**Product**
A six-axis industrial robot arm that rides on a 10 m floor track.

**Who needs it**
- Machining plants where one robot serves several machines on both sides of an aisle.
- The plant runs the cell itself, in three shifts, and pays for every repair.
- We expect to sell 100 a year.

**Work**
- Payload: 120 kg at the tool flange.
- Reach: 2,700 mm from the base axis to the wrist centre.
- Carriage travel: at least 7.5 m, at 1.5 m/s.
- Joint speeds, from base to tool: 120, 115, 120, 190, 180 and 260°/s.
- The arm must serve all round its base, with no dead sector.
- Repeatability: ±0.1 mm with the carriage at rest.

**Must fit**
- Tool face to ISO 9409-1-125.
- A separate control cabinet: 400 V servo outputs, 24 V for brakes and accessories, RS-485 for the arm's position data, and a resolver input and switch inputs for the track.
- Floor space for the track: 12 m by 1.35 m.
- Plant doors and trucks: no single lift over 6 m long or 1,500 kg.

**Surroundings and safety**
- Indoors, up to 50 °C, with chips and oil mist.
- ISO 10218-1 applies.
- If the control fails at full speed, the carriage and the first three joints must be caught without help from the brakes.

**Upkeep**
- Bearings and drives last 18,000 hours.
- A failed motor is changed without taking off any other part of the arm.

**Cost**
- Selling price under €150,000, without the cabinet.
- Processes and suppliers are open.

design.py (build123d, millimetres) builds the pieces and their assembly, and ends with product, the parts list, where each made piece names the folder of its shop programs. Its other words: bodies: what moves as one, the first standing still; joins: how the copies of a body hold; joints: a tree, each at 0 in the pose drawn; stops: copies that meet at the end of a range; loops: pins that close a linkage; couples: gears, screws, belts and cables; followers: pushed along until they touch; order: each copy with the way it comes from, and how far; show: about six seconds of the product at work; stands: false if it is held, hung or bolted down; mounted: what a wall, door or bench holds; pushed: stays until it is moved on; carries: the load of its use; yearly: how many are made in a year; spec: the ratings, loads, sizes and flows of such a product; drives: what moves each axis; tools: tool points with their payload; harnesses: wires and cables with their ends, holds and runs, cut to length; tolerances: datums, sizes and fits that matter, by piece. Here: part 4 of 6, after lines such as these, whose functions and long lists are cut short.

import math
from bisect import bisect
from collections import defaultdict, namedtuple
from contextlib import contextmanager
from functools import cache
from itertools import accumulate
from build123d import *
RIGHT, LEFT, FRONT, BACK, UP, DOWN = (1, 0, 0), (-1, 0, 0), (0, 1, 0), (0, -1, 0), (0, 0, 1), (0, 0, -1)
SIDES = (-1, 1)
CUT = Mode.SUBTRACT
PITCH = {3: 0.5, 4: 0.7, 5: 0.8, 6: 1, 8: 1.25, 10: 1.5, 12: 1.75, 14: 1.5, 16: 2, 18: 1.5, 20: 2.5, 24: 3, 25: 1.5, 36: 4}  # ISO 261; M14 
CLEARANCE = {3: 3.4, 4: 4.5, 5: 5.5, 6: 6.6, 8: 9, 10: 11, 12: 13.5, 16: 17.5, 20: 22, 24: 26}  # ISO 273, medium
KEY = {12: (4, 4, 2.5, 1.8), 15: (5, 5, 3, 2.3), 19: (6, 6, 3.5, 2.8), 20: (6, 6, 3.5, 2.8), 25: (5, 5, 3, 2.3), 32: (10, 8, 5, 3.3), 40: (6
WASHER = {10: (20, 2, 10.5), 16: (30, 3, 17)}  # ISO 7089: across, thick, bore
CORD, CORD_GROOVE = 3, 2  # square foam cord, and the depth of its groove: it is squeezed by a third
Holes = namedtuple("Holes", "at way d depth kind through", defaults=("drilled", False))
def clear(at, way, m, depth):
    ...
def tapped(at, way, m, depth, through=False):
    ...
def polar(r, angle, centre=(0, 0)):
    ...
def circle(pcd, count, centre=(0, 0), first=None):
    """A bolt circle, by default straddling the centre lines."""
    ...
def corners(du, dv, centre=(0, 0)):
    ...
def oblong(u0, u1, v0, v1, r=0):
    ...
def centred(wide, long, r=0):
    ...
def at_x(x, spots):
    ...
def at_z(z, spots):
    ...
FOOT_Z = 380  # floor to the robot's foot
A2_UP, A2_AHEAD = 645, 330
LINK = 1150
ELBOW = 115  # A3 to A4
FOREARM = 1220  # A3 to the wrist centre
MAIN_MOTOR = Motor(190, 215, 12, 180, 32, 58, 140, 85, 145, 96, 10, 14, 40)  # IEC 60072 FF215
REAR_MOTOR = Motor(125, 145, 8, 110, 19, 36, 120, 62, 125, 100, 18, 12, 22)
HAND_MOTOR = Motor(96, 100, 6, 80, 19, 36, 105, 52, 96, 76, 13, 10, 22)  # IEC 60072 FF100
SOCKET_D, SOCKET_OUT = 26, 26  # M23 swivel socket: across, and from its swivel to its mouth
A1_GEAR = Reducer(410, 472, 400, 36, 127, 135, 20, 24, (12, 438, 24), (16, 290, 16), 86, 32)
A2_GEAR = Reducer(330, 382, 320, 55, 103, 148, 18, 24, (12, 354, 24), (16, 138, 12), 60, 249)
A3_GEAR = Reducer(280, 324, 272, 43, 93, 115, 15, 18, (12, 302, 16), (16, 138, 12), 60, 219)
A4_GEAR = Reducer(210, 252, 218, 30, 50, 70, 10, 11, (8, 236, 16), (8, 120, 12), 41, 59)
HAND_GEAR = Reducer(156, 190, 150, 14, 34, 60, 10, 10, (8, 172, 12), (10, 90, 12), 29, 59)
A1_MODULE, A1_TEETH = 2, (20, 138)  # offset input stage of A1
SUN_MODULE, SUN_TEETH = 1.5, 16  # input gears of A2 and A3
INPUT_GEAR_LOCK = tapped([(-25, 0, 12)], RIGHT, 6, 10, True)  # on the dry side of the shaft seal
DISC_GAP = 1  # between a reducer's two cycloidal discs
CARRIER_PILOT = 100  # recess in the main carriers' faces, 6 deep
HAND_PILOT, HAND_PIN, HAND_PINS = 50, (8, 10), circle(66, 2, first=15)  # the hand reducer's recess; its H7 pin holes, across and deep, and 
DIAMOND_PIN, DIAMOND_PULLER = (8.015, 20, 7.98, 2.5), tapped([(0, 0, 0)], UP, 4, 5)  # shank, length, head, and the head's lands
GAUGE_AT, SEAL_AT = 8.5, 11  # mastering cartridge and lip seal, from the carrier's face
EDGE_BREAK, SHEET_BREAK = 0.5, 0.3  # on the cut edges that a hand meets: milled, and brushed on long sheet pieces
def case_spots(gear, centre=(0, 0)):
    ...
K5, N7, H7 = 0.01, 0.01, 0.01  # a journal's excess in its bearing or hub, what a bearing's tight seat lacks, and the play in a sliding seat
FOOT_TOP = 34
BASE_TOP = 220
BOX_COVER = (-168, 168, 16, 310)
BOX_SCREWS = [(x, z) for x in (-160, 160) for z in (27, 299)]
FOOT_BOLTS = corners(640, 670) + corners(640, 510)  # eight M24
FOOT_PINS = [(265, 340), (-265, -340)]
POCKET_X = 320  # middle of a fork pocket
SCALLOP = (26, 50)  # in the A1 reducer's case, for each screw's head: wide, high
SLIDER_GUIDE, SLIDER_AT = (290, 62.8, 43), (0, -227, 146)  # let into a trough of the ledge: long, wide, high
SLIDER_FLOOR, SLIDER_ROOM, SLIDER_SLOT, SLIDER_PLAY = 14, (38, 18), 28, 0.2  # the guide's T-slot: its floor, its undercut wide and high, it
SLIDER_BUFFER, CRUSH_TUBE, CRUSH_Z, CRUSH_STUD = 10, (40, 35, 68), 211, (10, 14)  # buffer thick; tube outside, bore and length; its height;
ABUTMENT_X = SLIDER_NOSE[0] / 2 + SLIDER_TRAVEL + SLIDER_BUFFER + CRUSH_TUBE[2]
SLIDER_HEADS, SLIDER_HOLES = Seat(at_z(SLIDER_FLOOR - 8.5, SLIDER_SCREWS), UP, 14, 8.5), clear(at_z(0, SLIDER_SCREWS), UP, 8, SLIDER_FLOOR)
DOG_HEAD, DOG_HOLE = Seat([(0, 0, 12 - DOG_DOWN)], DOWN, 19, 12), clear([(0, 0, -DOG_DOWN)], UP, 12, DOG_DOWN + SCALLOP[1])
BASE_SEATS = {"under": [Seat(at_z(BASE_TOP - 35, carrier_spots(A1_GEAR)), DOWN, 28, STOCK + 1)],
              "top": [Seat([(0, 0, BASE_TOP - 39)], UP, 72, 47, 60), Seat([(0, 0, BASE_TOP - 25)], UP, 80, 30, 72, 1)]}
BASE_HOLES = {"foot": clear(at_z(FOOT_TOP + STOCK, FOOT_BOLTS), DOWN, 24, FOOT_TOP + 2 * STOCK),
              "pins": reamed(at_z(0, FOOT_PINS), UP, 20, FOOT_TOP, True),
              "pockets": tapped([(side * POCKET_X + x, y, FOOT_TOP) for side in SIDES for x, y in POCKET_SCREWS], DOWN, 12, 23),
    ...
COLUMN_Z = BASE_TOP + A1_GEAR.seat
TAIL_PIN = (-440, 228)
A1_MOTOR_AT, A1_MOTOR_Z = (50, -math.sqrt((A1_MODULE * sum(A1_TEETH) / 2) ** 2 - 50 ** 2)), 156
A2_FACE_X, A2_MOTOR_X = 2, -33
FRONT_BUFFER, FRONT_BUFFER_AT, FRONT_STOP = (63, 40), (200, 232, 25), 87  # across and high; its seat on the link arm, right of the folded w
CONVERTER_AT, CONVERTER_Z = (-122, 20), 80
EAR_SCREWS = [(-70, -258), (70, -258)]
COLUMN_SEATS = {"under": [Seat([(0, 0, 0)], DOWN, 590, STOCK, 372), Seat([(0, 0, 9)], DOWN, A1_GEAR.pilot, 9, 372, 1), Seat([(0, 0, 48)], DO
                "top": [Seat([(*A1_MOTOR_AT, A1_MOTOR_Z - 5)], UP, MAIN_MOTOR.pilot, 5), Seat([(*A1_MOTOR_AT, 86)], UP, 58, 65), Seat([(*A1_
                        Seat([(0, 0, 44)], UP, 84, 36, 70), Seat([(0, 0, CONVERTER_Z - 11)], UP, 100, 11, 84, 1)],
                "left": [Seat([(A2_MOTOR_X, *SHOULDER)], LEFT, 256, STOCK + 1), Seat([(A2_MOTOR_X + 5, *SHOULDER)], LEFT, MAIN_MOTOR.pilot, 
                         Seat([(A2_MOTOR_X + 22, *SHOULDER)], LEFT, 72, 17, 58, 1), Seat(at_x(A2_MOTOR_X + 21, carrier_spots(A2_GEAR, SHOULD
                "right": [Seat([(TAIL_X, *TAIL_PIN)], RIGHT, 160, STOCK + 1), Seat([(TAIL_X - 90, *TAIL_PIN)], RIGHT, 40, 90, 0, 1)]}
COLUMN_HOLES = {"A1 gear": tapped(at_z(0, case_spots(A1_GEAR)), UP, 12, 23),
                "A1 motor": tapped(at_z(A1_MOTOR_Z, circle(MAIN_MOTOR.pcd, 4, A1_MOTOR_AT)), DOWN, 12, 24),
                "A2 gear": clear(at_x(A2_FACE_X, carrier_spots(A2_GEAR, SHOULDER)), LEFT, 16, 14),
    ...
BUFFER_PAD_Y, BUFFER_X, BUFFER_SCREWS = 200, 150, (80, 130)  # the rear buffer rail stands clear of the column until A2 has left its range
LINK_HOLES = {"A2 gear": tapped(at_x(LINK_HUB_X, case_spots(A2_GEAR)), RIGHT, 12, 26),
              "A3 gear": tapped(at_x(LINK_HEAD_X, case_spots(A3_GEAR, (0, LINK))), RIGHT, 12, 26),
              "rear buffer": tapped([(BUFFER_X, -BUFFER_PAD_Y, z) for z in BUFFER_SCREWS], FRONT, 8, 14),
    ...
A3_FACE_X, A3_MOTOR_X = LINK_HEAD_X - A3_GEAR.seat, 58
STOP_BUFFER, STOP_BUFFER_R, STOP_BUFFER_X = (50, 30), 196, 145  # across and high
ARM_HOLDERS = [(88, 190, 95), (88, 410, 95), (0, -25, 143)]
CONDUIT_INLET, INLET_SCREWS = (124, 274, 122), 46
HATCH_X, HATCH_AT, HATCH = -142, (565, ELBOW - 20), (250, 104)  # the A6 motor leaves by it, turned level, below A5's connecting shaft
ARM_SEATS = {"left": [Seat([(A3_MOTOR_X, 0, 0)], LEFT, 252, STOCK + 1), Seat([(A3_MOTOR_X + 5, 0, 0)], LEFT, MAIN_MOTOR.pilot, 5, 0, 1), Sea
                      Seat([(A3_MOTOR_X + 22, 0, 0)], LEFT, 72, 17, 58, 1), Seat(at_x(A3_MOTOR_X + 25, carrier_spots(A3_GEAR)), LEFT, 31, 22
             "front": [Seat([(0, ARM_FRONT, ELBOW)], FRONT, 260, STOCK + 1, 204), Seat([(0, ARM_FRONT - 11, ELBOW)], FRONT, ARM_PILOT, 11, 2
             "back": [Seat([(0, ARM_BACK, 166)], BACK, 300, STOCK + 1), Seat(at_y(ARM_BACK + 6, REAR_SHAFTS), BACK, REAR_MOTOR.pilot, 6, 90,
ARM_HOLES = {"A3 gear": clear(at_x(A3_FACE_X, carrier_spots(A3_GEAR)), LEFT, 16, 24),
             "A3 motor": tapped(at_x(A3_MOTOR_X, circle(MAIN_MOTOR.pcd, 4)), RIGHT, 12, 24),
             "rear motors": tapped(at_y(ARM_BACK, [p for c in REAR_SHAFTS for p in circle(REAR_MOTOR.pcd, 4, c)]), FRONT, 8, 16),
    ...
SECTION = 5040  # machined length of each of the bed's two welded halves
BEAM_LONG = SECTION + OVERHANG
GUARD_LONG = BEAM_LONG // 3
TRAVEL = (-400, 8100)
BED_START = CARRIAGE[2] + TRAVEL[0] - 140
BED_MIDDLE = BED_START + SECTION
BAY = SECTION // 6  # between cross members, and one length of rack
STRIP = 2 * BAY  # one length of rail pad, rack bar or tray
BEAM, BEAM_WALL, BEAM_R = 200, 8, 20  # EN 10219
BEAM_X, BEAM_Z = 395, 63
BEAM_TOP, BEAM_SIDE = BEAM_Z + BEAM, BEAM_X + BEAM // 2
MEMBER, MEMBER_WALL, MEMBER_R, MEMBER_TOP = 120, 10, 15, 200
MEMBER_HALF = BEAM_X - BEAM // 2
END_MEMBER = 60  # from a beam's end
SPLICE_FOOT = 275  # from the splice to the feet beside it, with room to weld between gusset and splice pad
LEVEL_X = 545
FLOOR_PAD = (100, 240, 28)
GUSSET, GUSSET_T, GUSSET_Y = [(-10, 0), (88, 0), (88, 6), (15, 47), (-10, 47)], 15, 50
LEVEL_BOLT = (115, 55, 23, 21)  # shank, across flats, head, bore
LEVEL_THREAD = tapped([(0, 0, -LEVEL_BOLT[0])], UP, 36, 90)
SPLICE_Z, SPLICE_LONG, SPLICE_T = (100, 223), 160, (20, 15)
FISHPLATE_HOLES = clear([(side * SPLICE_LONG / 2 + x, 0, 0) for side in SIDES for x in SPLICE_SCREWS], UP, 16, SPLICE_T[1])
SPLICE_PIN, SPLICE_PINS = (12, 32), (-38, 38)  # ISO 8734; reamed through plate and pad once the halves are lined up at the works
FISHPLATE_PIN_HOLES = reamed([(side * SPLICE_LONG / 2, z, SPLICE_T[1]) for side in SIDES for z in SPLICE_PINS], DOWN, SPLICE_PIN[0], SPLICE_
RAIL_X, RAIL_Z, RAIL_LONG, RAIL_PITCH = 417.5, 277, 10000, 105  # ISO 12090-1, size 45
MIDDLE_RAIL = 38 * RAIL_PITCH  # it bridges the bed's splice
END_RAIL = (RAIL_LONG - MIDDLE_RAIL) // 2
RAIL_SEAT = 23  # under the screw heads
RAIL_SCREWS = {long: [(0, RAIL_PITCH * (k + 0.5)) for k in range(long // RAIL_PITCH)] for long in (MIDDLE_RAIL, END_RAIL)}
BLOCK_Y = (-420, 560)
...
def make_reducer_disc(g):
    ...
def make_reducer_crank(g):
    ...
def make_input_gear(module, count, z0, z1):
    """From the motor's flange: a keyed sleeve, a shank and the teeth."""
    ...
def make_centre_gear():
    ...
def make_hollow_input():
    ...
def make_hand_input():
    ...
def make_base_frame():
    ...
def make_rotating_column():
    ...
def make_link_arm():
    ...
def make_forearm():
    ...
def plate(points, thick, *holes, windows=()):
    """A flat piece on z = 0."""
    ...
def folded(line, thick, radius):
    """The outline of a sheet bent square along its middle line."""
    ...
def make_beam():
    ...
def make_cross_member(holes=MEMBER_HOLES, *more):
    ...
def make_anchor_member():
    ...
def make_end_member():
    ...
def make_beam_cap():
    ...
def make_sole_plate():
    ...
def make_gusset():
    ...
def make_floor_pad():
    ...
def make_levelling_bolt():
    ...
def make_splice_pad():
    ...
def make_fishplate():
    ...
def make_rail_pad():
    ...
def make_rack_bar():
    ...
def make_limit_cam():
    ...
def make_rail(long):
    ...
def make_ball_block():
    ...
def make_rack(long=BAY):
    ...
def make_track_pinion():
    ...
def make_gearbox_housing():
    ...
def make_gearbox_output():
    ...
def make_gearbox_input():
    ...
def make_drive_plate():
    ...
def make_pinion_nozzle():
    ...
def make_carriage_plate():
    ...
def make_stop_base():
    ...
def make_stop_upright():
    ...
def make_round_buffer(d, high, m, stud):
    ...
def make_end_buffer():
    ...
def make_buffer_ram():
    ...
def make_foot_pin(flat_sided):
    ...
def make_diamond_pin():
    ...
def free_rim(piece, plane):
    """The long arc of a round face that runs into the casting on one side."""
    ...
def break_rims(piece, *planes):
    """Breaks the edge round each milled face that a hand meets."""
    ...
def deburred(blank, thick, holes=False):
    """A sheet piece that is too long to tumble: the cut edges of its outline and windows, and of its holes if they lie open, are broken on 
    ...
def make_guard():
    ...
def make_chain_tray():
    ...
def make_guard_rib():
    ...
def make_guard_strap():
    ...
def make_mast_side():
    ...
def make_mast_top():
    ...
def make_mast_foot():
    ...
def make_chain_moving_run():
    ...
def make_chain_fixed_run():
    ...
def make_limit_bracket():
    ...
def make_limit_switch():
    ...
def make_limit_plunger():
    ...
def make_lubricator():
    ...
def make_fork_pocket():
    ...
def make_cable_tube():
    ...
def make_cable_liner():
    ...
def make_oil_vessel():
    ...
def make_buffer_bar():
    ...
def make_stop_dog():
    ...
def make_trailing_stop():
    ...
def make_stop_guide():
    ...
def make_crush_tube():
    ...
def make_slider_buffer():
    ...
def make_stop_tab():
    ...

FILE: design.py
@cache
def head_skin():
    left, right = HEAD_SIDES
    with BuildPart() as skin:
        turned([(0, left), (HEAD_R - 4, left), (HEAD_R + 2, 0, 300), (HEAD_R - 6, right, 14), (0, right)], along_x())
        turned([(0, 0), (80, 0), (HAND_GEAR.flange / 2, HEAD_FRONT - 35, 100), (HAND_GEAR.flange / 2, HEAD_FRONT), (0, HEAD_FRONT)], along_y())
        (d, high), (y, z) = HEAD_BUFFER, HEAD_BUFFER_AT
        for side in SIDES:  # seats of the buffers
            turned([(0, z), (d / 2 + 1, z), (d / 2 + 6, z + high), (0, z + high)], Plane((0, y, 0), z_dir=(0, 0, side)), CUT)
    return skin.part


@cache
def head_room():
    with BuildPart() as room:
        turned([(0, -130), (30, -130), (30, -25), (82, -25, 12), (80, 68, 15), (30, 68), (30, 140), (0, 140)], along_x())
        prism(oblong(-25, 66, -62, 62, 30), -40, -102, SEEN_FROM_BACK)
        disc(78, CARTRIDGE[1] - 10, 110, along_y(), CUT)  # boss of the cartridge
    return room.part


def make_swing_head():
    with BuildPart() as head:
        add(head_skin())
        add(head_room(), mode=CUT)
        mill(*[s for seats in HEAD_SEATS.values() for s in seats])
        drill(*HEAD_HOLES.values())
        break_rims(head, Plane.ZX.offset(HEAD_FRONT))
        chamfer(free_rim(head, Plane.YZ.offset(HEAD_SIDES[0])), EDGE_BREAK)
    return head.part


def make_tool_flange():
    with BuildPart() as flange:
        turned(TOOL_FLANGE)
        mill(*TOOL_SEATS)
        drill(*TOOL_HOLES)
    return flange.part

def box_cover_blank():
    (x, z), (_, _, _, wide, high) = POWER_SOCKET_AT, POWER_SOCKET
    return plate(oblong(*BOX_COVER, 10), COVER_SHEET, clear(at_z(0, BOX_SCREWS), UP, 6, COVER_SHEET), Holes(at_z(0, [DATA_SOCKET_AT]), UP, 12.2, COVER_SHEET, through=True), POWER_SOCKET_HOLES,
                 windows=[oblong(x - wide / 2, x + wide / 2, z - high / 2, z + high / 2, 3)])


def make_box_cover():
    return deburred(box_cover_blank(), COVER_SHEET)


def make_hatch_cover():
    return plate(centred(HATCH[0] + 28, HATCH[1] + 28, 12), COVER_SHEET, clear(at_z(0, corners(HATCH[0] + 12, HATCH[1] + 12)), UP, 5, COVER_SHEET))


def make_power_socket():
    wide, long, high, inner_wide, inner_long = POWER_SOCKET
    with BuildPart() as socket:
        prism(centred(wide, long, 4), 0, 4)
        prism(centred(wide, long - 20, 5), 4, high)
        prism(centred(inner_wide - 1, inner_long - 1, 3), -10, 0)
        studs(POWER_SOCKET_SCREWS, CLEARANCE[4], 0, 4, mode=CUT)
    return socket.part


def make_round_socket():
    with BuildPart() as socket:
        disc(15, -10, 0)
        disc(12, 0, M12_MOUTH, edge=0.4)
        disc(10, M12_MOUTH - 9, M12_MOUTH, mode=CUT, bore=8.2)  # round the contact carrier
    return socket.part


def conduit_bracket_blank():
    with BuildPart() as bracket:
        prism(folded(BRACKET_LINE, BRACKET_T, BRACKET_BEND), -160, 230, Plane.YZ)
        prism(BRACKET_PLAN, -BRACKET_T, 80, mode=Mode.INTERSECT)
        prism(BRACKET_FACE, 230, -BRACKET_BACK, SEEN_FROM_BACK, Mode.INTERSECT)
        prism(BRACKET_SLOT, 230, -BRACKET_BACK, SEEN_FROM_BACK, CUT)
        drill(BRACKET_HOLES, clear(at_z(0, EAR_SCREWS), DOWN, 8, BRACKET_T))
    return bracket.part


def make_conduit_bracket():
    return deburred(conduit_bracket_blank(), BRACKET_T)


def make_holder(bore, stand, ball):
    with BuildPart() as holder:
        disc(8, -10, 0)
        hexagon(17, 0, stand)
        if ball:
            with Locations((0, 0, stand)):
                Sphere(bore / 2 + 7)
        else:
            disc(bore + 10, -11, 11, along_x(0, stand), edge=1)
            block(-7, 7, -bore / 2 - 11, bore / 2 + 11, stand - 5, stand + 5, 3)  # hinge and catch
        disc(bore, -30, 30, along_x(0, stand), CUT)
    return holder.part


def make_conduit_fitting(conduit, high):
    """It is split, and closes a hole that the motors' plugs pass."""
    with BuildPart() as fitting:
        prism(centred(INLET_SCREWS + 12, INLET_SCREWS + 12, 6), 0, 5)
        disc(conduit + 12, 4, high, edge=1)
        disc(conduit, 0, high, mode=CUT)
        studs(corners(INLET_SCREWS, INLET_SCREWS), CLEARANCE[5], 0, 5, mode=CUT)
    return fitting.part


def make_tie_mount():
    with BuildPart() as mount:
        disc(6, -8, 0)
        prism(centred(16, 9, 2), 0, 7)
        block(-3, 3, -5, 5, 2.5, 5, mode=CUT)
    return mount.part


def converter_groove():
    wide, long, r = CONVERTER_SEAL
    with BuildSketch() as sketch:
        for side, mode in ((1, Mode.ADD), (-1, CUT)):
            RectangleRounded(wide + side * CORD, long + side * CORD, r + side * CORD / 2, mode=mode)
    return sketch.sketch


def make_converter_box():
    with BuildPart() as box:
        prism(centred(*CONVERTER[:2], 9), 0, CONVERTER[2])
        for wide, long, deep in CONVERTER_ROOMS:
            prism(centred(wide, long, 7), 0, deep, mode=CUT)
        extrude(converter_groove(), amount=CORD_GROOVE, mode=CUT)
        drill(*CONVERTER_HOLES.values())
    return box.part


def make_converter_board():
    return plate(centred(*BOARD[:2], 5), BOARD[2], Holes(at_z(0, BOARD_SCREWS), UP, 3.2, BOARD[2], through=True))


PIECES, MAKERS, PLACES, BODIES, JOINS, ORDER = {}, {}, defaultdict(list), defaultdict(list), [], []
BENCH = [ORDER]
WHITE = "white paint"


def on(at, way=UP, x=None, turn=0):
    """A place: origin, where the piece's z points, where its x points, and a turn about z."""
    return Plane(at, x_dir=x, z_dir=way).location * Rot(0, 0, turn)


def point(place, p):
    return [round(v, 3) for v in (place * Pos(*p)).position]


def heading(place, way):
    return [round(v, 6) for v in (place * Pos(*way)).position - place.position]


def threads(*patterns, male=False):
    return [{"male": male, "d": h.d, "pitch": PITCH[h.d], "from": list(p), "to": list(Vector(p) + Vector(h.way) * h.depth)} for h in patterns for p in h.at]


def stud(m, length):
    return threads(tapped([(0, 0, 0)], DOWN, m, length), male=True)


def made(name, maker, material, finish=WHITE, **more):
    PIECES[name], MAKERS[name] = {"folder": name.lower().replace(" ", "_"), "material": material, "finish": finish, **more}, maker
    return name


def bought(name, maker, sold_as, material=None, finish=None, grams=None, **more):
    given = {"bought": sold_as, "material": material, "finish": finish, "grams": grams, **more}
    PIECES[name], MAKERS[name] = {k: v for k, v in given.items() if v is not None}, maker
    return name


def lay(name, places, body):
    """Adds copies of a piece to a body, and gives their names."""
    places = places if isinstance(places, list) else [places]
    names = [f"{name}-{len(PLACES[name]) + k + 1}" for k in range(len(places))]
    PLACES[name] += places
    BODIES[body] += names
    return names


def put(names, way=None, travel=60, **more):
    BENCH[-1].append({"put": names, **({"from": list(way), "travel": travel} if way else {}), **more})
    return names


def fit(name, places, body, way=None, travel=60, **more):
    return put(lay(name, places, body), way, travel, **more)


def join(names, others, how):
    """Joins each copy to its share of the others, in turn."""
    JOINS.extend([name, others[k * len(others) // len(names)], how] for k, name in enumerate(names))
    return names


@contextmanager
def bench(name):
    """What is fitted inside is built aside, as a group."""
    BENCH.append([])
    yield ["@" + name]
    steps = BENCH.pop()
    BENCH[-1].append({"group": name, "steps": steps})


# Cap screws are grade 12.9, tightened as 8.8 where their heads bear on aluminium. Every thread is set with medium-strength locker, which also seals the through holes of closed rooms.
def screws(m, length, frame, heads, way, body, aside=None):
    """Socket cap screws whose heads bear at these points of a frame and face that way; aside."""
    name = bought(f"Screw M{m}x{length}", lambda: make_cap_screw(m, length), f"ISO4762 M{m}x{length}")
    names = lay(name, [frame * on(p, way) for p in heads], body)
    return put(names, path=[[v * (length + 2) for v in heading(frame, way)], list(aside)]) if aside else put(names, heading(frame, way), length + 10)


def button_screws(m, length, frame, heads, body, path=None):
    names = lay(bought(f"Button screw M{m}x{length}", lambda: make_button_screw(m, length), f"ISO7380 M{m}x{length}"), [frame * Pos(*p) for p in heads], body)
    return put(names, path=path) if path else put(names, heading(frame, UP), length + 6)


def set_screw(m, length, tip, body, travel=12):
    """A set screw whose tip lies at this place."""
    name = bought(f"Set screw M{m}x{length}", lambda: make_set_screw(m, length), f"ISO4026 M{m}x{length}")
    fit(name, tip * Pos(0, 0, length), body, heading(tip, UP), travel)


def washers(m, frame, spots, way, body):
    """Lays washers at these points of a frame, and gives the points where the heads bear on them."""
    fit(bought(f"Washer M{m}", lambda: make_ring(*WASHER[m], 0), f"ISO7089 M{m}"), [frame * on(p, way) for p in spots], body, heading(frame, way), 30)
    return [tuple(Vector(p) + Vector(way) * WASHER[m][1]) for p in spots]


def dowels(d, length, frame, holes, body, seats):
    """Drives dowel pins into holes that were reamed together."""
    name = bought(f"Dowel {d}x{length}", lambda: make_ring(d + 0.015, length, edge=0.8), f"hardened dowel pin ISO 8734 {d} m6 x {length}", "steel", "steel")
    return join(fit(name, [frame * on(p, holes.way) for p in holes.at], body, heading(frame, [-v for v in holes.way]), length + 10), seats, "press")


def diamond_pin(frame, hole, pilot, body, seat):
    """Presses in the pin that clocks a piloted joint. Its head slides into the mating piece; the flats face the pilot's middle, and take up the error in their distance."""
    back = -Vector(hole.way)
    mouth, out = (Vector(hole.at[0]) - back * hole.depth, hole.way) if hole.through else (Vector(hole.at[0]), back)
    name = bought("Diamond pin", make_diamond_pin, "hardened diamond locating pin 8 x 20, straight, shank m6 with pulling thread, flat-sided head f7", "steel", "steel", threads=threads(DIAMOND_PULLER))
    join(fit(name, frame * on(mouth, out, mouth - Vector(pilot)) * Pos(0, 0, -HAND_PIN[1]), body, heading(frame, back), DIAMOND_PIN[1] + 12), seat, "press")


def copies(name):
    piece = MAKERS[name]()
    return [place * piece for place in PLACES[name]]


HERE = Location()
BASE = Pos(0, 0, FOOT_Z)
COLUMN = Pos(0, 0, FOOT_Z + COLUMN_Z)
A2 = Pos(0, A2_AHEAD, FOOT_Z + A2_UP)
A3 = A2 * Pos(0, 0, LINK)
WRIST = A3 * Pos(0, FOREARM, ELBOW)

def socket_places(m, turns):
    """Power and resolver socket on the +x side of the brake, each swivelled from the shaft's direction."""
    spots = [(0, -m.stator - 23), (0, -m.stator - 60)] if m is MAIN_MOTOR else [(side * 16, -m.stator - m.brake / 2) for side in SIDES]
    return [on((m.rear / 2, y, z), RIGHT, UP, turn) for (y, z), turn in zip(spots, turns)]


MOTOR_KINDS = {MAIN_MOTOR: ("Main motor", "AC servo motor 400 V 5 kW, 22 N m at 18 A, 52 N m peak, back-EMF 74 V per 1000 rpm, 5000 rpm at most, with 24 V brake and resolver", (6500, 8500, 5500, 2200, 200)),
               REAR_MOTOR: ("Rear motor", "AC servo motor 400 V 2.5 kW, 8 N m at 8 A, 20 N m peak, 6000 rpm at most, with 24 V brake and resolver", (3000, 3200, 2000, 1100, 200)),
               HAND_MOTOR: ("Hand motor", "AC servo motor 400 V 1.5 kW, 4.5 N m at 5 A, 12 N m peak, 6000 rpm at most, with 24 V brake and resolver", (1600, 1400, 1000, 500, 200))}
MOTORS = {}


def motor(axis, m, place, body, turns, phase=0):
    """Lays a motor's parts, and gives their names."""
    kind, sold_as, grams = MOTOR_KINDS[m]
    parts = [("housing", make_motor_housing, "aluminium", WHITE), ("winding", make_motor_winding, "copper", "copper"), ("rotor", make_motor_rotor, "steel", "steel"),
             ("brake", make_motor_brake, "steel", "blackened steel"), ("resolver", make_motor_resolver, "steel", "steel")]
    names = {}
    for (part, maker, material, finish), mass in zip(parts, grams):
        name = bought(f"{kind} {part}", lambda maker=maker: maker(m), sold_as, material, finish, mass)
        names[part], = lay(name, place * Rot(0, 0, phase), f"{axis} rotor") if part == "rotor" else lay(name, place, body)
    places = [place * p for p in socket_places(m, turns)]
    sockets = lay(bought(f"{kind} socket", lambda: make_motor_socket(m.socket), sold_as, "zinc", "nickel", 90), places, body)
    MOTORS[axis] = {**names, "sockets": [(name, p * Pos(SOCKET_OUT, 0, m.socket)) for name, p in zip(sockets, places)]}
    return [*names.values(), *sockets]


def motor_screws(m, place, body):
    screws(m.screw, {12: 35, 8: 25, 6: 20}[m.screw], place, at_z(-m.plate, circle(m.pcd, 4)), DOWN, body)


REDUCER_KINDS = {A1_GEAR: ("A1 reducer", "hollow cycloidal reducer 4900 N m, 220.8 to 1 with its centre gear and pinion"), A2_GEAR: ("A2 reducer", "cycloidal reducer 4900 N m, 249 to 1, with input gear"),
                 A3_GEAR: ("A3 reducer", "cycloidal reducer 3700 N m, 219 to 1, with input gear"), A4_GEAR: ("A4 reducer", "hollow cycloidal reducer 1100 N m, 59 to 1"),
                 HAND_GEAR: ("Hand reducer", "cycloidal reducer 1000 N m, 59 to 1")}
REDUCERS = {}


def reducer(axis, g, place, case_body, carrier_body, phase=0):
    """Lays a reducer's parts, and gives their names."""
    kind, sold_as = REDUCER_KINDS[g]
    bore, d, first, second = gear_inside(g)
    step = (second - first - g.wide + DISC_GAP) / 2

    def part(name, maker, places, body, finish="steel", material="steel", **more):
        return lay(bought(f"{kind} {name}", maker, sold_as, material, finish, **more), [place * p for p in places], body)

    names = {"case": part("case", lambda: make_reducer_case(g), [HERE], case_body, WHITE, threads=threads(*case_ports(g))),
             "carrier": part("carrier", lambda: make_reducer_carrier(g), [HERE], carrier_body, threads=None if g is A4_GEAR else threads(*carrier_holes(g))),
             "bearing": part("main bearing", lambda: make_ring(bore, g.wide, d + 0.06, 1), [Pos(0, 0, first), Pos(0, 0, second)], case_body),
             "seal": part("lip seal", lambda: make_lip_seal(d, bore, g.race / 2 - 0.5), [Pos(0, 0, SEAL_AT)], case_body, "black rubber", "rubber FKM"),
             "ring": part("O-ring", lambda: make_o_ring(g.pilot - 4.8, 3), [Pos(0, 0, g.seat + 4)], case_body, "black rubber", "rubber FKM"),
             "disc": part("disc", lambda: make_reducer_disc(g), [Pos(0, 0, first + g.wide + k * step) * Rot(0, 0, k * (120 if g.race > 10 else 180)) for k in (0, 1)], carrier_body)}
    if g.race > 10:
        names["crank"] = part("crank", lambda: make_reducer_crank(g), [Pos(*p) for p in circle(crank_circle(g), 3, first=0)], carrier_body)
        names["face ring"] = part("face O-ring", lambda: make_o_ring(CARRIER_PILOT - 10, 3), [Pos(0, 0, 6.2)], carrier_body, "black rubber", "rubber FKM")
    if g in (A2_GEAR, A3_GEAR, HAND_GEAR):
        names["cover"] = part("end cover", lambda: make_reducer_cover(g), [Pos(0, 0, g.length)], case_body)
    if g is A1_GEAR:
        names["thrust"] = part("gear bearing", lambda: make_ring(120, 11.95, 100.06), [Pos(0, 0, g.length + 28.05)], case_body)
        names["input"] = part("centre gear", make_centre_gear, [Rot(0, 0, phase)], "A1 input")
    elif g.race == 10:
        names["input"] = part("input shaft", make_hollow_input if g is A4_GEAR else make_hand_input, [Rot(0, 0, phase)], f"{axis} input")
    REDUCERS[axis] = {k: v[0] for k, v in names.items()}
    return [name for group in names.values() for name in group]


def mastering(g, place, body):
    """The cartridge passes through the case on the dry side of the lip seal; at the axis's zero the probe drops its pin into the carrier's notch."""
    hole, (_, reach) = mastering_hole(g), gauge(g)
    out = tuple(-v for v in hole.way)
    name = bought("Mastering cartridge" if g.race > 10 else "Short mastering cartridge", lambda: make_gauge_cartridge(reach), f"gauge cartridge M6 with sprung pin and cap, reach {reach}", "steel", "steel", threads=stud(6, 6))
    fit(name, place * on(hole.at[0], out), body, heading(place, out), reach + 12)


def oil_plugs(frame, body, *patterns):
    """Taper plugs, which seal in the thread and lie 2 below the mouth."""
    name = bought("Oil plug", make_taper_plug, "taper screw plug DIN906 M14x1.5, steel, hexagon socket 7", "steel", "zinc steel", 9.4, threads=stud(14, 10))
    for holes in patterns:
        out = [-v for v in holes.way]
        fit(name, [frame * on(p, out) * Pos(0, 0, -2) for p in holes.at], body, heading(frame, out), 20)


def bearing(number, place, outer_body, inner_body, way, travel, seat=None, shaft=None):
    """Fits a sealed ball bearing, pressed into its seat or onto its shaft."""
    sold_as, material = f"deep groove ball bearing {number}-2RS", "bearing steel"
    outer = lay(bought(f"Bearing {number} outer ring", lambda: make_bearing_ring(number, False), sold_as, material), place, outer_body)
    inner = lay(bought(f"Bearing {number} inner ring", lambda: make_bearing_ring(number, True), sold_as, material), place, inner_body)
    put(outer + inner, way and heading(place, way), travel)
    if seat:
        join(outer, seat, "press")
    if shaft:
        join(inner, shaft, "press")
    return outer, inner


def key(d, z, length, place, body, shaft):
    wide, high, deep, _ = KEY[d]
    name = bought(f"Key {wide}x{high}x{length}", lambda: make_key(wide, length), f"parallel key DIN6885 A {wide} x {high} x {length}, steel C45", "steel C45", "bright steel")
    join(fit(name, place * on((d / 2 - deep, 0, z + length / 2), RIGHT, UP), body, heading(place, RIGHT), 8), shaft, "press")

# The bed: two welded halves on levelling feet. Each floor pad takes two M16 anchors; these and the cell's fence come with the site.
S235, S355 = "mild steel S235", "structural steel S355"
BAYS = [BED_START + (k + 0.5) * BAY for k in range(12)]
STRIPS = [BED_START + (k + 0.5) * STRIP for k in range(6)]
GUARDS = [BED_MIDDLE + (k - 2.5) * GUARD_LONG for k in range(6)]
BEAM_ENDS = [BED_MIDDLE + side * BEAM_LONG for side in SIDES]


def outward(side, x, y, z):
    """A place on either side of the track, its x pointing away from the middle."""
    return Pos(side * x, y, z) * Rot(0, 0, 90 - 90 * side)


FLOOR_PADS = []
for half, (end, way) in enumerate(zip(BEAM_ENDS, SIDES)):
    bays, strips = BAYS[6 * half:6 * half + 6], STRIPS[3 * half:3 * half + 3]
    seams = [BED_MIDDLE + way * y for y in (END_MEMBER, STRIP, 2 * STRIP, SECTION - END_MEMBER)]  # a cross member carries each end of each rack bar
    feet = [outward(side, LEVEL_X, y, 0) for side in SIDES for y in (BED_MIDDLE + way * (SPLICE_FOOT + k * (BEAM_LONG - 2 * SPLICE_FOOT) / 5) for k in range(6))]
    with bench(f"bed half {half + 1}") as bed_half:
        beams = lay(made("Beam", make_beam, S355), [outward(side, BEAM_X, end - way * BEAM_LONG / 2, BEAM_Z + BEAM / 2) for side in SIDES], "bed")
        put(beams[:1])
        spots = [y for y in bays + seams if y != CHAIN_ANCHOR]
        members = dict(zip(spots, lay(made("Cross member", make_cross_member, S355), [Pos(0, y, MEMBER_TOP - MEMBER / 2) for y in spots], "bed")))
        if CHAIN_ANCHOR in bays:
            members[CHAIN_ANCHOR], = lay(made("Anchor member", make_anchor_member, S355), Pos(0, CHAIN_ANCHOR, MEMBER_TOP - MEMBER / 2), "bed")
        ties = put([*members.values()] + lay(made("End member", make_end_member, S355), Pos(0, end - way * END_MEMBER, MEMBER_TOP - MEMBER / 2), "bed"), RIGHT)
        put(beams[1:], RIGHT)
        for beam in beams:
            join(ties, [beam], "weld")
        join(fit(made("Beam cap", make_beam_cap, S235), [on((side * BEAM_X, end, BEAM_Z + BEAM / 2), (0, way, 0), RIGHT) for side in SIDES], "bed", (0, way, 0)), beams, "weld")
        for y in strips:
            join(fit(made("Rail pad", make_rail_pad, S355), [outward(side, RAIL_X, y, BEAM_TOP) for side in SIDES], "bed", UP), beams, "weld")
            join([name for at, name in members.items() if abs(at - y) <= BAY], fit(made("Rack bar", make_rack_bar, S355), Pos(0, y, MEMBER_TOP), "bed", UP, 100), "weld")
        soles = join(fit(made("Sole plate", make_sole_plate, S235), [p * Pos(0, 0, FLOOR_PAD[2]) for p in feet], "bed", DOWN), beams, "weld")
        gussets = lay(made("Gusset", make_gusset, S235), [p * on((BEAM_SIDE - LEVEL_X, side * GUSSET_Y + GUSSET_T / 2, BEAM_Z), BACK, RIGHT) for p in feet for side in SIDES], "bed")
        put(gussets[:len(feet)], LEFT, 120)
        put(gussets[len(feet):], RIGHT, 120)
        join(join(gussets, soles, "weld"), beams, "weld")
        for side, beam in zip(SIDES, beams):
            join(fit(made("Splice pad", make_splice_pad, S235), on((side * BEAM_SIDE, BED_MIDDLE + way * SPLICE_LONG / 2, sum(SPLICE_Z) / 2), (side, 0, 0), FRONT), "bed", (side, 0, 0)), [beam], "weld")
        join(fit(made("Limit cam", make_limit_cam, S235), on((MEMBER_HALF - CAM[0], LIMIT_Y + TRAVEL[half] + way * (CAM[1] / 2 - 4), MEMBER_TOP + 3), RIGHT, FRONT), "bed", UP, 100), beams[1:], "weld")
        fit(bought("Lock nut M36", lambda: make_nut(36, 55, 31), "hexagon nut ISO 4032 size M36", "steel", "zinc steel", threads=threads(tapped([(0, 0, 0)], UP, 36, 31))), [p * Pos(0, 0, BEAM_Z) for p in feet], "bed", UP)
        fit(bought("Levelling bolt", make_levelling_bolt, "hollow levelling screw M36 x 115, bore 21", "steel", "zinc steel", threads=threads(LEVEL_THREAD, male=True)),
            [p * Pos(0, 0, FLOOR_PAD[2] + LEVEL_BOLT[0]) for p in feet], "bed", UP, 130)
        FLOOR_PADS += fit(made("Floor pad", make_floor_pad, S235), feet, "bed", DOWN)
        screws(20, 160, HERE, [point(p, (0, 0, FLOOR_PAD[2] + LEVEL_BOLT[0] + LEVEL_BOLT[2])) for p in feet], UP, "bed")
    put(bed_half, FRONT if half else None)
for side in SIDES:
    place = on((side * (BEAM_SIDE + SPLICE_T[0]), BED_MIDDLE, sum(SPLICE_Z) / 2), (side, 0, 0), FRONT)
    fit(made("Fishplate", make_fishplate, S235), place, "bed", (side, 0, 0))
    screws(16, 35, place, washers(16, place, [(x, y, SPLICE_T[1]) for x, y, _ in FISHPLATE_HOLES.at], UP, "bed"), UP, "bed")
    dowels(*SPLICE_PIN, place, FISHPLATE_PIN_HOLES, "bed", [f"Splice pad-{k + (side > 0)}" for k in (1, 3)])

# Rails, racks and tray
GUIDE, RACK_SET, PLANETARY = "profile rail and carriage 45, tall square block, 78 kN", "helical rack and pinion set, module 4, hardened and ground", "planetary gearbox 10 to 1, 600 N m"
rails = {MIDDLE_RAIL: [Pos(side * RAIL_X, BED_MIDDLE - MIDDLE_RAIL / 2, RAIL_Z) for side in SIDES],
         END_RAIL: [Pos(side * RAIL_X, BED_MIDDLE + way * MIDDLE_RAIL / 2, RAIL_Z) * Rot(0, 0, 90 - 90 * way) for way in SIDES for side in SIDES]}
for name, (long, places) in zip(("Middle rail", "Rail"), rails.items()):
    fit(bought(name, lambda long=long: make_rail(long), GUIDE, "bearing steel", "ground steel", round(10.4 * long)), places, "bed", UP)
screws(12, 35, HERE, [point(p, (x, y, RAIL_SEAT)) for long, places in rails.items() for p in places for x, y in RAIL_SCREWS[long]], UP, "bed")
RACKS = [y + BAY / 2 for y in BAYS]  # they meet over the cross members, and bridge the rack bars' seams and the splice
racks = lay(bought("Rack", make_rack, RACK_SET, "steel C45", "ground steel"), [Pos(0, y, RACK_Z) for y in RACKS[:-1]], "bed")
racks += lay(bought("Half rack", lambda: make_rack(BAY / 2), RACK_SET, "steel C45", "ground steel"), Pos(0, RACKS[-1], RACK_Z), "bed")
put(racks[::2], UP)
put(racks[1::2], UP)
screws(10, 45, HERE, [(x, at + y, RACK_Z + RACK_HIGH - 11) for at in RACKS for x, y in RACK_SCREWS if at + y < RACKS[-1]], UP, "bed")
for k, y in enumerate(STRIPS):
    with bench(f"tray {k + 1}") as tray:
        sheet = fit(made("Chain tray", make_chain_tray, "steel DC01"), Pos(CHAIN_X, y, MEMBER_TOP), "bed")
        join(fit(made("Guard rib", make_guard_rib, S235), [on((TRAY[4][0] + SHEET / 2, y + side * BAY / 2, TRAY[4][1] - SHEET / 2), BACK, RIGHT) for side in SIDES], "bed", RIGHT, 100), sheet, "weld")
    put(tray, path=[[0, 0, 120]])
fit(bought("Button screw M8x12", lambda: make_button_screw(8, 12), "ISO7380 M8x12"), [Pos(CHAIN_X, y, MEMBER_TOP + SHEET) for y in BAYS if y != CHAIN_ANCHOR], "bed", UP)

# Carriage with its drive
for y in reversed(BLOCK_Y):
    fit(bought("Ball block", make_ball_block, GUIDE, "bearing steel", "ground steel", 3200, threads=threads(BLOCK_HOLES)), [Pos(side * RAIL_X, y, RAIL_Z) for side in SIDES], "carriage", BACK, y - BED_START + 100)
DRIVE = Pos(*DRIVE_AT, CARRIAGE_Z)
MESHING_RACK = min(range(len(racks)), key=lambda k: abs(RACKS[k] - DRIVE_AT[1]))
PINION_PHASE = Rot(0, 0, math.degrees((DRIVE_AT[1] - RACKS[MESHING_RACK]) / PINION_R))
NOZZLE = DRIVE * on(NOZZLE_HOLE.at[0], DOWN, polar(-1, NOZZLE_ANGLE))
LIMIT, PUMP = Pos(LIMIT_X, LIMIT_Y, CARRIAGE_Z), Pos(*PUMP_AT, FOOT_Z)
TIES = [on(p, DOWN, way) for p, way in zip(at_z(CARRIAGE_Z, TIE_MOUNTS), (BACK, BACK, BACK, RIGHT, BACK, BACK))]
with bench("carriage") as carriage:
    fit(made("Carriage plate", make_carriage_plate, S355), Pos(0, 0, CARRIAGE_Z), "carriage")
    fit(made("Drive plate", make_drive_plate, S355), DRIVE, "carriage", DOWN)
    heads = washers(10, DRIVE, DRIVE_HOLES[0].at, DOWN, "carriage")
    fit(bought("Drive bolt", lambda: make_hex_bolt(10, 50, 16, 6.4), "ISO4017 M10x50"), [DRIVE * on(p, DOWN) for p in heads], "carriage", DOWN)  # a spanner reaches them on the track
    seat = DRIVE * on((0, 0, GEARBOX_TOP), DOWN, LEFT)
    put(lay(bought("Track gearbox housing", make_gearbox_housing, PLANETARY, "steel", WHITE, threads=threads(*GEARBOX_HOLES)), DRIVE, "carriage")
        + lay(bought("Track gearbox output", make_gearbox_output, PLANETARY, "steel", "steel", threads=threads(GEARBOX_END_HOLE)), DRIVE * PINION_PHASE, "track pinion")
        + lay(bought("Track gearbox sun", make_gearbox_input, PLANETARY, "steel", "steel"), seat, "track rotor"), UP, 180)
    screws(8, 40, DRIVE, DRIVE_SEATS[0].at, DOWN, "carriage")
    fit(bought("Pinion nozzle", make_pinion_nozzle, "swivel lubricant nozzle on M8 stud, push-in port for 4 mm hose", "brass", "nickel", threads=stud(8, 10)), NOZZLE, "carriage", DOWN)
    join(fit(bought("Track pinion", make_track_pinion, RACK_SET, "steel 16MnCr5", "blackened steel"), Pos(*DRIVE_AT, PINION_Z[0]) * PINION_PHASE, "track pinion", DOWN), ["Track gearbox output-1"], "press")
    end = DRIVE * on(GEARBOX_END_HOLE.at[0], DOWN)
    fit(bought("End washer 16", lambda: make_ring(56, 5, 17.5, 0), "extra large washer ISO7094 M16, 56 x 5, zinc steel", "steel", "zinc steel"), end, "track pinion", DOWN)
    fit(bought("End bolt", lambda: make_hex_bolt(16, 25, 24, 10), "ISO4017 M16x25"), end * Pos(0, 0, 5), "track pinion", DOWN)
    put(motor("track", MAIN_MOTOR, seat, "carriage", (0, 55)), UP, 80)
    join(["Track gearbox sun-1"], [MOTORS["track"]["rotor"]], "press")
    motor_screws(MAIN_MOTOR, seat, "carriage")
    fit(bought("Lubricator", make_lubricator, "lubrication pump 24 V 10 W with five-way metering distributor and level switch", "PA6", "white plastic", 1400), PUMP, "carriage", UP)
    screws(8, 25, PUMP, at_z(10, PUMP_SCREWS), UP, "carriage")
    tie_mounts = fit(bought("Tie mount", make_tie_mount, "cable tie mount with M6 stud", "PA6", "black plastic", threads=stud(6, 8)), TIES, "carriage", DOWN, 12)
put(carriage, path=[[13, 0, 0], [0, 0, 200]])
screws(12, 35, Pos(0, 0, CARRIAGE_Z), CARRIAGE_SEATS[0].at, UP, "carriage")
with bench("limit switch") as limit:
    fit(made("Limit bracket", make_limit_bracket, S235, "dark grey paint"), LIMIT, "carriage")
    sold_as = "roller plunger limit switch 24 V, two positive-opening contacts, 6 mm stroke, brass inserts, M12 plug"
    put(lay(bought("Limit switch", make_limit_switch, sold_as, "PBT", "dark grey plastic", 160, threads=threads(LIMIT_HOLES)), LIMIT, "carriage")
        + lay(bought("Limit plunger", make_limit_plunger, sold_as, "steel", "steel"), LIMIT, "carriage"), RIGHT)
    screws(5, 12, LIMIT, at_x(0, LIMIT_SCREWS), LEFT, "carriage")
put(limit, FRONT, 420)
screws(6, 16, LIMIT, [(-20, y, -LIMIT_T) for y, _ in LIMIT_SCREWS], DOWN, "carriage")
for name, flat_sided, (x, y) in zip(("Foot pin", "Flat-sided foot pin"), (False, True), FOOT_PINS):  # the flats face the round pin, and take up the error in the holes' spacing
    bought(name, lambda flat_sided=flat_sided: make_foot_pin(flat_sided), f"hardened locating pin DIN 6321 form {'C' if flat_sided else 'B'}, 20 f7", "steel", "steel")
    join(fit(name, on((x, y, FOOT_Z - FOOT_PIN[1] / 2), UP, (x, y, 0)), "carriage", UP), ["Carriage plate-1"], "press")
# The limit switch cuts the drive 10 past either end of the travel. Each pair of buffers stops the carriage from full speed without the brake's help:
# 1,650 kg at 1.5 m/s are 1,860 J, or 2,460 J with the drive still pushing, of the 3,000 J that the pair takes. The blocks stay on the rails and the pinion on its rack.
for end, way in zip(BEAM_ENDS, (1, -1)):
    place = Pos(STOP_X, end + way * END_MEMBER, MEMBER_TOP)
    upright = place * on((0, -way * STOP_T / 2, STOP_BASE[2]), (0, way, 0), (-way, 0, 0))
    with bench("near end stop" if way > 0 else "far end stop") as stop:
        foot = fit(made("Stop base", make_stop_base, S355), place, "bed")
        join(fit(made("Stop upright", make_stop_upright, S355), upright, "bed", UP), foot, "weld")
    put(stop, UP, 100)
    screws(10, 25, place, at_z(STOP_BASE[2], STOP_SCREWS), UP, "bed")
    sold_as = "hydraulic emergency stop buffer 63, stroke 100, 1500 J at 18 kN, with M10 stud"
    for p in STOP_HOLES.at:
        put(lay(bought("End buffer", make_end_buffer, sold_as, "steel", "blackened steel", 2200, threads=stud(10, STOP_T)), upright * Pos(*p), "bed")
            + lay(bought("End buffer ram", make_buffer_ram, sold_as, "steel", "chrome"), upright * Pos(*p), "bed"), (0, way, 0), 40)

for side in SIDES:
    for k, y in enumerate(GUARDS):
        with bench(f"{'left' if side < 0 else 'right'} guard {k + 1}") as guard:
            sheet = fit(made("Guard", make_guard, "steel DC01"), outward(side, BEAM_SIDE, y, GUARD_SCREW_Z), "bed")
            join(fit("Guard rib", outward(side, BEAM_SIDE, y, GUARD[1][1] - SHEET / 2) * on((0, 0, 0), FRONT, LEFT), "bed", (-side, 0, 0), 120), sheet, "weld")
        put(guard, (side, 0, 0), 130)
    fit(bought("Button screw M6x12", lambda: make_button_screw(6, 12), "ISO7380 M6x12"), [on((side * (BEAM_SIDE + SHEET), at + y, GUARD_SCREW_Z), (side, 0, 0)) for at in GUARDS for y in GUARD_SCREWS], "bed", (side, 0, 0), 20)
    joints = [outward(side, 0, y + GUARD_LONG / 2, GUARD[1][1]) for y in GUARDS[:-1]]
    fit(made("Guard strap", make_guard_strap, S235), [p * Pos(441, 0, -SHEET / 2 - STRAP_T) for p in joints], "bed", (-side, 0, 0), 90)
    screws(5, 8, HERE, [point(p, (x, y, SHEET / 2)) for p in joints for x, y in STRAP_SCREWS], UP, "bed")

# The carriage passes between the two runs, so nothing can carry the upper one: cambered steel side bands span its 4.4 m with 3 kg/m of cable.
CHAIN = "closed energy chain 200 x 60 with cambered steel side bands, self-supporting to 5 m at 5 kg/m, bend radius 200, with separators, end brackets and strain relief"
CHAIN_GRAMS = 6  # a millimetre
put(lay(bought("Energy chain fixed run", make_chain_fixed_run, CHAIN, "steel", WHITE, round(CHAIN_GRAMS * (CHAIN_FIXED - CHAIN_LOOP))), Pos(CHAIN_X, 0, 0), "bed")
    + lay(bought("Energy chain moving run", make_chain_moving_run, CHAIN, "steel", WHITE, round(CHAIN_GRAMS * (CHAIN_END - CHAIN_LOOP + math.pi * (CHAIN_RUNS[1] - CHAIN_RUNS[0]) / 2)),
                 threads=threads(CHAIN_HOLES)), Pos(CHAIN_X, 0, 0), "carriage"), BACK, CHAIN_ANCHOR - BED_START + 100)
screws(8, 16, Pos(CHAIN_X, CHAIN_ANCHOR, MEMBER_TOP + SHEET), at_z(4, CHAIN_SCREWS), UP, "bed")
with bench("chain mast") as mast:
    foot = fit(made("Mast foot", make_mast_foot, S235), Pos(CHAIN_X, MAST_FOOT_Y, FOOT_Z), "carriage")
    walls = join([fit(made("Mast side", make_mast_side, S235), on((CHAIN_X + side * (MAST_INSIDE + MAST_T / 2) - MAST_T / 2, 0, FOOT_Z), RIGHT, FRONT), "carriage", (side, 0, 0))[0] for side in SIDES], foot, "weld")
    join(walls, fit(made("Mast top", make_mast_top, S235), Pos(CHAIN_X, CHAIN_END - 35, CHAIN_Z[1]), "carriage", UP), "weld")
put(mast, UP, 380)
screws(10, 25, Pos(CHAIN_X, MAST_FOOT_Y, FOOT_Z), at_z(MAST_T, MAST_SCREWS), UP, "carriage")
fit(bought("Button screw M8x20", lambda: make_button_screw(8, 20), "ISO7380 M8x20"), [Pos(CHAIN_X + x, y, z + MAST_TOP_T) for x, y, z in CHAIN_HOLES.at], "carriage", UP)

def bond(frame, holes, body, out, k=0):
    """Fits an earthing screw, and gives the end of its wire."""
    way = [-v for v in holes.way]
    screw, = screws(6, 10, frame * Pos(*way), [holes.at[k]], way, body)
    return {"on": screw, "by": "ring M6", "at": point(frame, holes.at[k]), "out": list(out), "row": way, "after": screw}


def holder(frame, holes, along, bore, stand, body, k=0, ball=False, aside=None):
    """Screws a clamp on a stem into a tapped hole, and gives its hold."""
    name = bought(f"{'Ball holder' if ball else 'Holder'} {bore:.0f} on {stand}", lambda: make_holder(bore, stand, ball),
                  f"{'split swivelling ball' if ball else 'hinged'} cable and conduit clamp {bore} mm, rubber-lined steel, on steel stem {stand} mm with M8 stud", "steel", WHITE, threads=stud(8, 10))
    place = frame * on(holes.at[k], [-v for v in holes.way], along)
    clamp = fit(name, place, body, path=[heading(place, (0, 0, 14)), list(aside)]) if aside else fit(name, place, body, heading(place, UP), 14)
    return {"by": clamp[0], "at": point(place, (0, 0, stand)), "along": heading(place, RIGHT)}


def shaft_seal(shaft, outside, wide, place, body, housing, way=DOWN, travel=40):
    """Presses a lip seal in; its open side, toward the oil, faces along the place's z."""
    name = f"Shaft seal {shaft}" if body in ("column", "forearm") and shaft >= 50 else f"Wrist seal {shaft}x{outside}"
    bought(name, lambda: make_lip_seal(shaft, outside, wide), f"rotary shaft seal {shaft} x {outside} x {wide}, type A, FKM", "rubber FKM", "black rubber")
    join(fit(name, place, body, heading(place, way), travel), [housing], "press")


def buffer(name, d, high, frame, hole, body):
    out, long = [-v for v in hole.way], hole.depth - 2
    bought(name, lambda: make_round_buffer(d, high, hole.d, long), f"polyurethane stop buffer {d} x {high}, 95 Shore A, with steel face and steel M{hole.d} stud", "TPU", "black rubber", threads=stud(hole.d, long))
    fit(name, frame * on(hole.at[0], out), body, heading(frame, out), long + 4)


def main_drive(axis, g, teeth, place, body, housing, turns):
    """Seal, motor and input gear of a main axis."""
    kind, sold_as = REDUCER_KINDS[g]
    shaft_seal(50, 72, 8, place * Pos(0, 0, 14), body, housing)
    with bench(f"{axis} motor") as unit:
        put(motor(axis, MAIN_MOTOR, place, body, turns))
        gear = fit(bought(f"{kind} input gear", lambda: make_input_gear(*teeth), sold_as, "steel 16MnCr5", "steel", threads=threads(INPUT_GEAR_LOCK)), place, f"{axis} rotor", heading(place, UP), 70)
        join(gear, [MOTORS[axis]["rotor"]], "press")
        set_screw(6, 8, place * on((-(MAIN_MOTOR.shaft + K5) / 2, 0, INPUT_GEAR_LOCK.at[0][2]), LEFT), f"{axis} rotor")
    put(unit, heading(place, DOWN), 400)
    motor_screws(MAIN_MOTOR, place, body)


# Base frame, A1 and rotating column
IRON, ALLOY = "ductile iron", "aluminium A356"
C45, CRMO, CASE_STEEL, BAR_ALLOY = "steel C45", "alloy steel 42CrMo4", "case-hardening steel 16MnCr5", "aluminium 6061-T6"
STOP_GUIDE = BASE * Pos(*SLIDER_AT)
TRAILER = STOP_GUIDE * Pos(0, 0, SLIDER_FLOOR)
A1_SEAT, A2_SEAT, A3_SEAT = BASE * Pos(0, 0, BASE_TOP), A2 * on((A2_FACE_X, 0, 0), RIGHT, FRONT), A3 * on((A3_FACE_X, 0, 0), RIGHT, FRONT)
with bench("base and column") as foot:
    fit(made("Rotating column", make_rotating_column, IRON), COLUMN, "column")
    BONDS = {"column bond": bond(COLUMN, COLUMN_HOLES["bond"], "column", UP)}
    put(reducer("A1", A1_GEAR, A1_SEAT, "column", "carriage", mesh_phase(*A1_TEETH[::-1], -A1_MOTOR_AT[0], -A1_MOTOR_AT[1])), DOWN)
    *spots, front = sorted(case_spots(A1_GEAR), key=lambda p: p[1])
    screws(12, 60, A1_SEAT, at_z(A1_GEAR.back + SCALLOP[1], spots), DOWN, "column")
    DOG = A1_SEAT * on((*front, A1_GEAR.back), UP, FRONT)
    fit(made("Stop dog", make_stop_dog, CRMO, "blackened steel"), DOG, "column", DOWN)
    screws(12, 120, DOG, DOG_HEAD.at, DOWN, "column")
    with bench("conduit bracket") as bracket:
        fit(made("Conduit bracket", make_conduit_bracket, S235), COLUMN, "column")
        HOLDS = {name: holder(COLUMN, BRACKET_HOLES, RIGHT, CONDUIT, CONDUIT_Z, "column", k) for k, name in enumerate(("back", "corner"))}
        fit(bought("Thin nut M8", lambda: make_nut(8, 13, 4), "ISO4035 M8"), [COLUMN * on((x, y, -BRACKET_T), DOWN) for x, y, _ in BRACKET_HOLES.at], "column", DOWN, 12)
    put(bracket, BACK, 200)
    screws(8, 20, COLUMN, at_z(-BRACKET_T, EAR_SCREWS), DOWN, "column")
    # From 171 degrees either way the dog pushes the trailing stop along, which meets its buffer at 186. The drive's peak puts 33 kN on it, half of what the crush tube behind it bears.
    # In an overrun at full speed, reach and load (4.7 kJ) the tube should fold at 100 kN against the base's own iron, but with the drive pushing it needs 70 mm, where the trailing stop has 50.
    # That force puts 470 MPa on the tempered nose and 170 MPa on the guide, whose lips and floor take the tipping between them.
    with bench("base") as base:
        frame = fit(made("Base frame", make_base_frame, IRON), BASE, "carriage")
        with bench("stop guide") as unit:
            fit(made("Stop guide", make_stop_guide, C45, "blackened steel"), STOP_GUIDE, "carriage")
            fit(made("Trailing stop", make_trailing_stop, CRMO, "blackened steel"), TRAILER, "trailing stop", RIGHT, 200)
        put(unit, UP, 180)
        screws(8, 20, STOP_GUIDE, SLIDER_HEADS.at, UP, "carriage")
        for side in SIDES:
            place = BASE * on((side * ABUTMENT_X, SLIDER_AT[1], CRUSH_Z), (-side, 0, 0))
            with bench(f"{'left' if side < 0 else 'right'} A1 buffer") as unit:
                tube = fit(made("Crush tube", make_crush_tube, S235, "blackened steel", threads=stud(*CRUSH_STUD)), place, "carriage")
                join(fit(bought("A1 buffer", make_slider_buffer, "polyurethane stop pad 40 x 6, 95 Shore A, bonded to a steel plug for 35 bore", "TPU", "black rubber", 64),
                         place * Pos(0, 0, CRUSH_TUBE[2]), "carriage", (-side, 0, 0), 10), tube, "press")
            put(unit, path=[[-side * (CRUSH_STUD[1] + 2), 0, 0], [0, 0, 130]])
        HOLDS["base"] = holder(BASE, BASE_HOLES["inner clip"], FRONT, CONDUIT, 50, "carriage")
        fit(bought("Blanking plug", lambda: make_plug(25, 8, 29, 8, 10), "blanking plug M25x1.5 for EN 60423 entries, hexagon socket 10", "brass", "nickel", threads=stud(25, 8)),
            [BASE * Pos(*p) for p in BASE_HOLES["spare entries"].at], "carriage", UP, 15)
    put(base, DOWN, 120)
    screws(16, 55, BASE, BASE_SEATS["under"][0].at, DOWN, "carriage")
    place = BASE * Pos(*BASE_SEATS["top"][1].at[0])
    tube = join(fit(made("Cable tube", make_cable_tube, S355, "steel"), place, "carriage", UP, 600), frame, "press")
    shaft_seal(80, 100, 10, COLUMN * on((0, 0, CONVERTER_Z - 1), DOWN), "column", "Rotating column-1")
    join(fit(made("Cable liner", make_cable_liner, "acetal (POM)", "white plastic"), place * Pos(0, 0, CABLE_TUBE[2]), "carriage", UP, 600), tube, "press")
put(foot, UP, 400)
fit(bought("Foot bolt", lambda: make_hex_bolt(24, 70, 36, 15), "ISO4017 M24x70"), [BASE * Pos(x, y, FOOT_TOP) for x, y in FOOT_BOLTS], "carriage", UP, 80)
fit(made("Fork pocket", make_fork_pocket, S235), [BASE * Pos(side * POCKET_X, 0, FOOT_TOP) for side in SIDES], "carriage", UP, 30)
screws(12, 35, BASE * Pos(0, 0, POCKET_T), BASE_HOLES["pockets"].at, UP, "carriage")
mastering(A1_GEAR, A1_SEAT, "column")
oil_plugs(COLUMN, "column", COLUMN_HOLES["oil"])
oil_plugs(A1_SEAT, "column", drain_hole(A1_GEAR))
main_drive("A1", A1_GEAR, (A1_MODULE, A1_TEETH[0], 118, 144), COLUMN * on((*A1_MOTOR_AT, A1_MOTOR_Z), DOWN, LEFT), "column", "Rotating column-1", (-90, -135))

# Link arm with the reducers of A2 and A3
TAB = A3_SEAT * on((0, 0, A3_GEAR.back), DOWN, BACK)
with bench("link arm") as link:
    fit(made("Link arm", make_link_arm, IRON), A2, "link arm")
    put(reducer("A2", A2_GEAR, A2_SEAT, "link arm", "column"), LEFT)
    screws(12, 70, A2_SEAT, at_z(A2_GEAR.back, case_spots(A2_GEAR)), DOWN, "link arm")
    put(reducer("A3", A3_GEAR, A3_SEAT, "link arm", "forearm"), LEFT)
    screws(12, 70, A3_SEAT, at_z(A3_GEAR.back, sorted(case_spots(A3_GEAR), key=lambda p: p[1])[len(STOP_TAB_SCREWS):]), DOWN, "link arm")
    fit(made("Stop tab", make_stop_tab, S355), TAB, "link arm", LEFT)
    screws(12, 90, TAB, STOP_TAB_HOLES.at, UP, "link arm")
    fit(bought("A2 buffer", make_buffer_bar, "polyurethane stop rail 30 x 30 x 100 with steel inserts", "TPU", "black rubber", 175), A2 * on((BUFFER_X, -BUFFER_PAD_Y, sum(BUFFER_SCREWS) / 2), BACK, RIGHT), "link arm", BACK)
    screws(8, 16, A2, [(BUFFER_X, -BUFFER_PAD_Y - 4, z) for z in BUFFER_SCREWS], BACK, "link arm")
    buffer("A2 front buffer", *FRONT_BUFFER, A2, LINK_HOLES["front buffer"], "link arm")  # the drive's peak puts 43 kN or 14 MPa on it
    fit(bought("Oil vessel", make_oil_vessel, "gear oil expansion vessel 0.1 litre, M10", "steel", WHITE, threads=stud(10, 8)), A2_SEAT * on(vessel_hole(A2_GEAR).at[0], FRONT), "link arm", UP, 20)
    mastering(A2_GEAR, A2_SEAT, "link arm")
    mastering(A3_GEAR, A3_SEAT, "link arm")
    oil_plugs(A2, "link arm", LINK_HOLES["A2 oil"], LINK_HOLES["A3 oil"])
    BONDS["link bond"] = bond(A2, LINK_HOLES["bond"], "link arm", UP)
put(link, RIGHT, 260)
screws(16, 35, COLUMN, COLUMN_SEATS["left"][-1].at, LEFT, "column")
main_drive("A2", A2_GEAR, (SUN_MODULE, SUN_TEETH, 160, 185), A2 * on((A2_MOTOR_X, 0, 0), RIGHT, DOWN), "column", "Rotating column-1", (52, 52))

# Forearm
fit(made("Forearm", make_forearm, ALLOY), A3, "forearm", LEFT, 120)
screws(16, 45, A3, washers(16, A3, ARM_SEATS["left"][-1].at, LEFT, "forearm"), LEFT, "forearm")  # the washers spread 100 kN each on the aluminium
BONDS["arm bond"] = bond(A3, ARM_HOLES["bond"], "forearm", BACK)
main_drive("A3", A3_GEAR, (SUN_MODULE, SUN_TEETH, 141, 163), A3 * on((A3_MOTOR_X, 0, 0), RIGHT, DOWN), "forearm", "Forearm-1", (-55, -90))
for hole in (ARM_HOLES["lower buffer"], ARM_HOLES["upper buffer"]):
    buffer("A3 buffer", *STOP_BUFFER, A3, hole, "forearm")  # the drive's peak puts 36 kN or 18 MPa on it
# Three clamps keep the wrist motors' leads off the connecting shafts, whichever way up the forearm is
HOLDS |= {"middle": holder(A3, ARM_HOLES["side holders"], BACK, LEADS, 80, "forearm"),
          "hand": holder(A3, ARM_HOLES["side holders"], FRONT, HAND_LEADS, 120, "forearm", 1),
          "rear fork": holder(A3, tapped(ARM_HOLDERS[2:], DOWN, 8, 11), BACK, LEADS, 22, "forearm")}

# Counterbalance: oil on the rod side against nitrogen filled to 80 bar. With the link arm upright it stands at 88 bar; lowering the arm draws the rod 229 out
# and raises that to 139 bar. It then takes 5.1 kN m off A2, and leaves the drive 4.2 kN m at most, either way, loaded or not. A fast stroke reaches 181 bar at 20 C,
# and 207 bar or 43 kN at 55 C: 66% of the rupture disc's 315 bar, which lies under the accumulators' 330.
BALANCER = COLUMN * on((BALANCER_X, *TAIL_PIN), (0, *BALANCER_SPAN), LEFT)
ROLLED, OUTWARD, INWARD = BALANCER * Rot(0, 0, -BALANCER_ROLL), heading(BALANCER, UP), heading(BALANCER, DOWN)
GLAND_SEAT = ROLLED * Pos(0, 0, MANIFOLD_ENDS[1])
bought("Pivot bush", lambda: make_ring(BUSH[0] + 0.04, BUSH[1], PIVOT), "drawn cup needle bush HK 4020 2RS, 40 x 47 x 20, sealed and greased, 55 kN static", "steel", "steel")
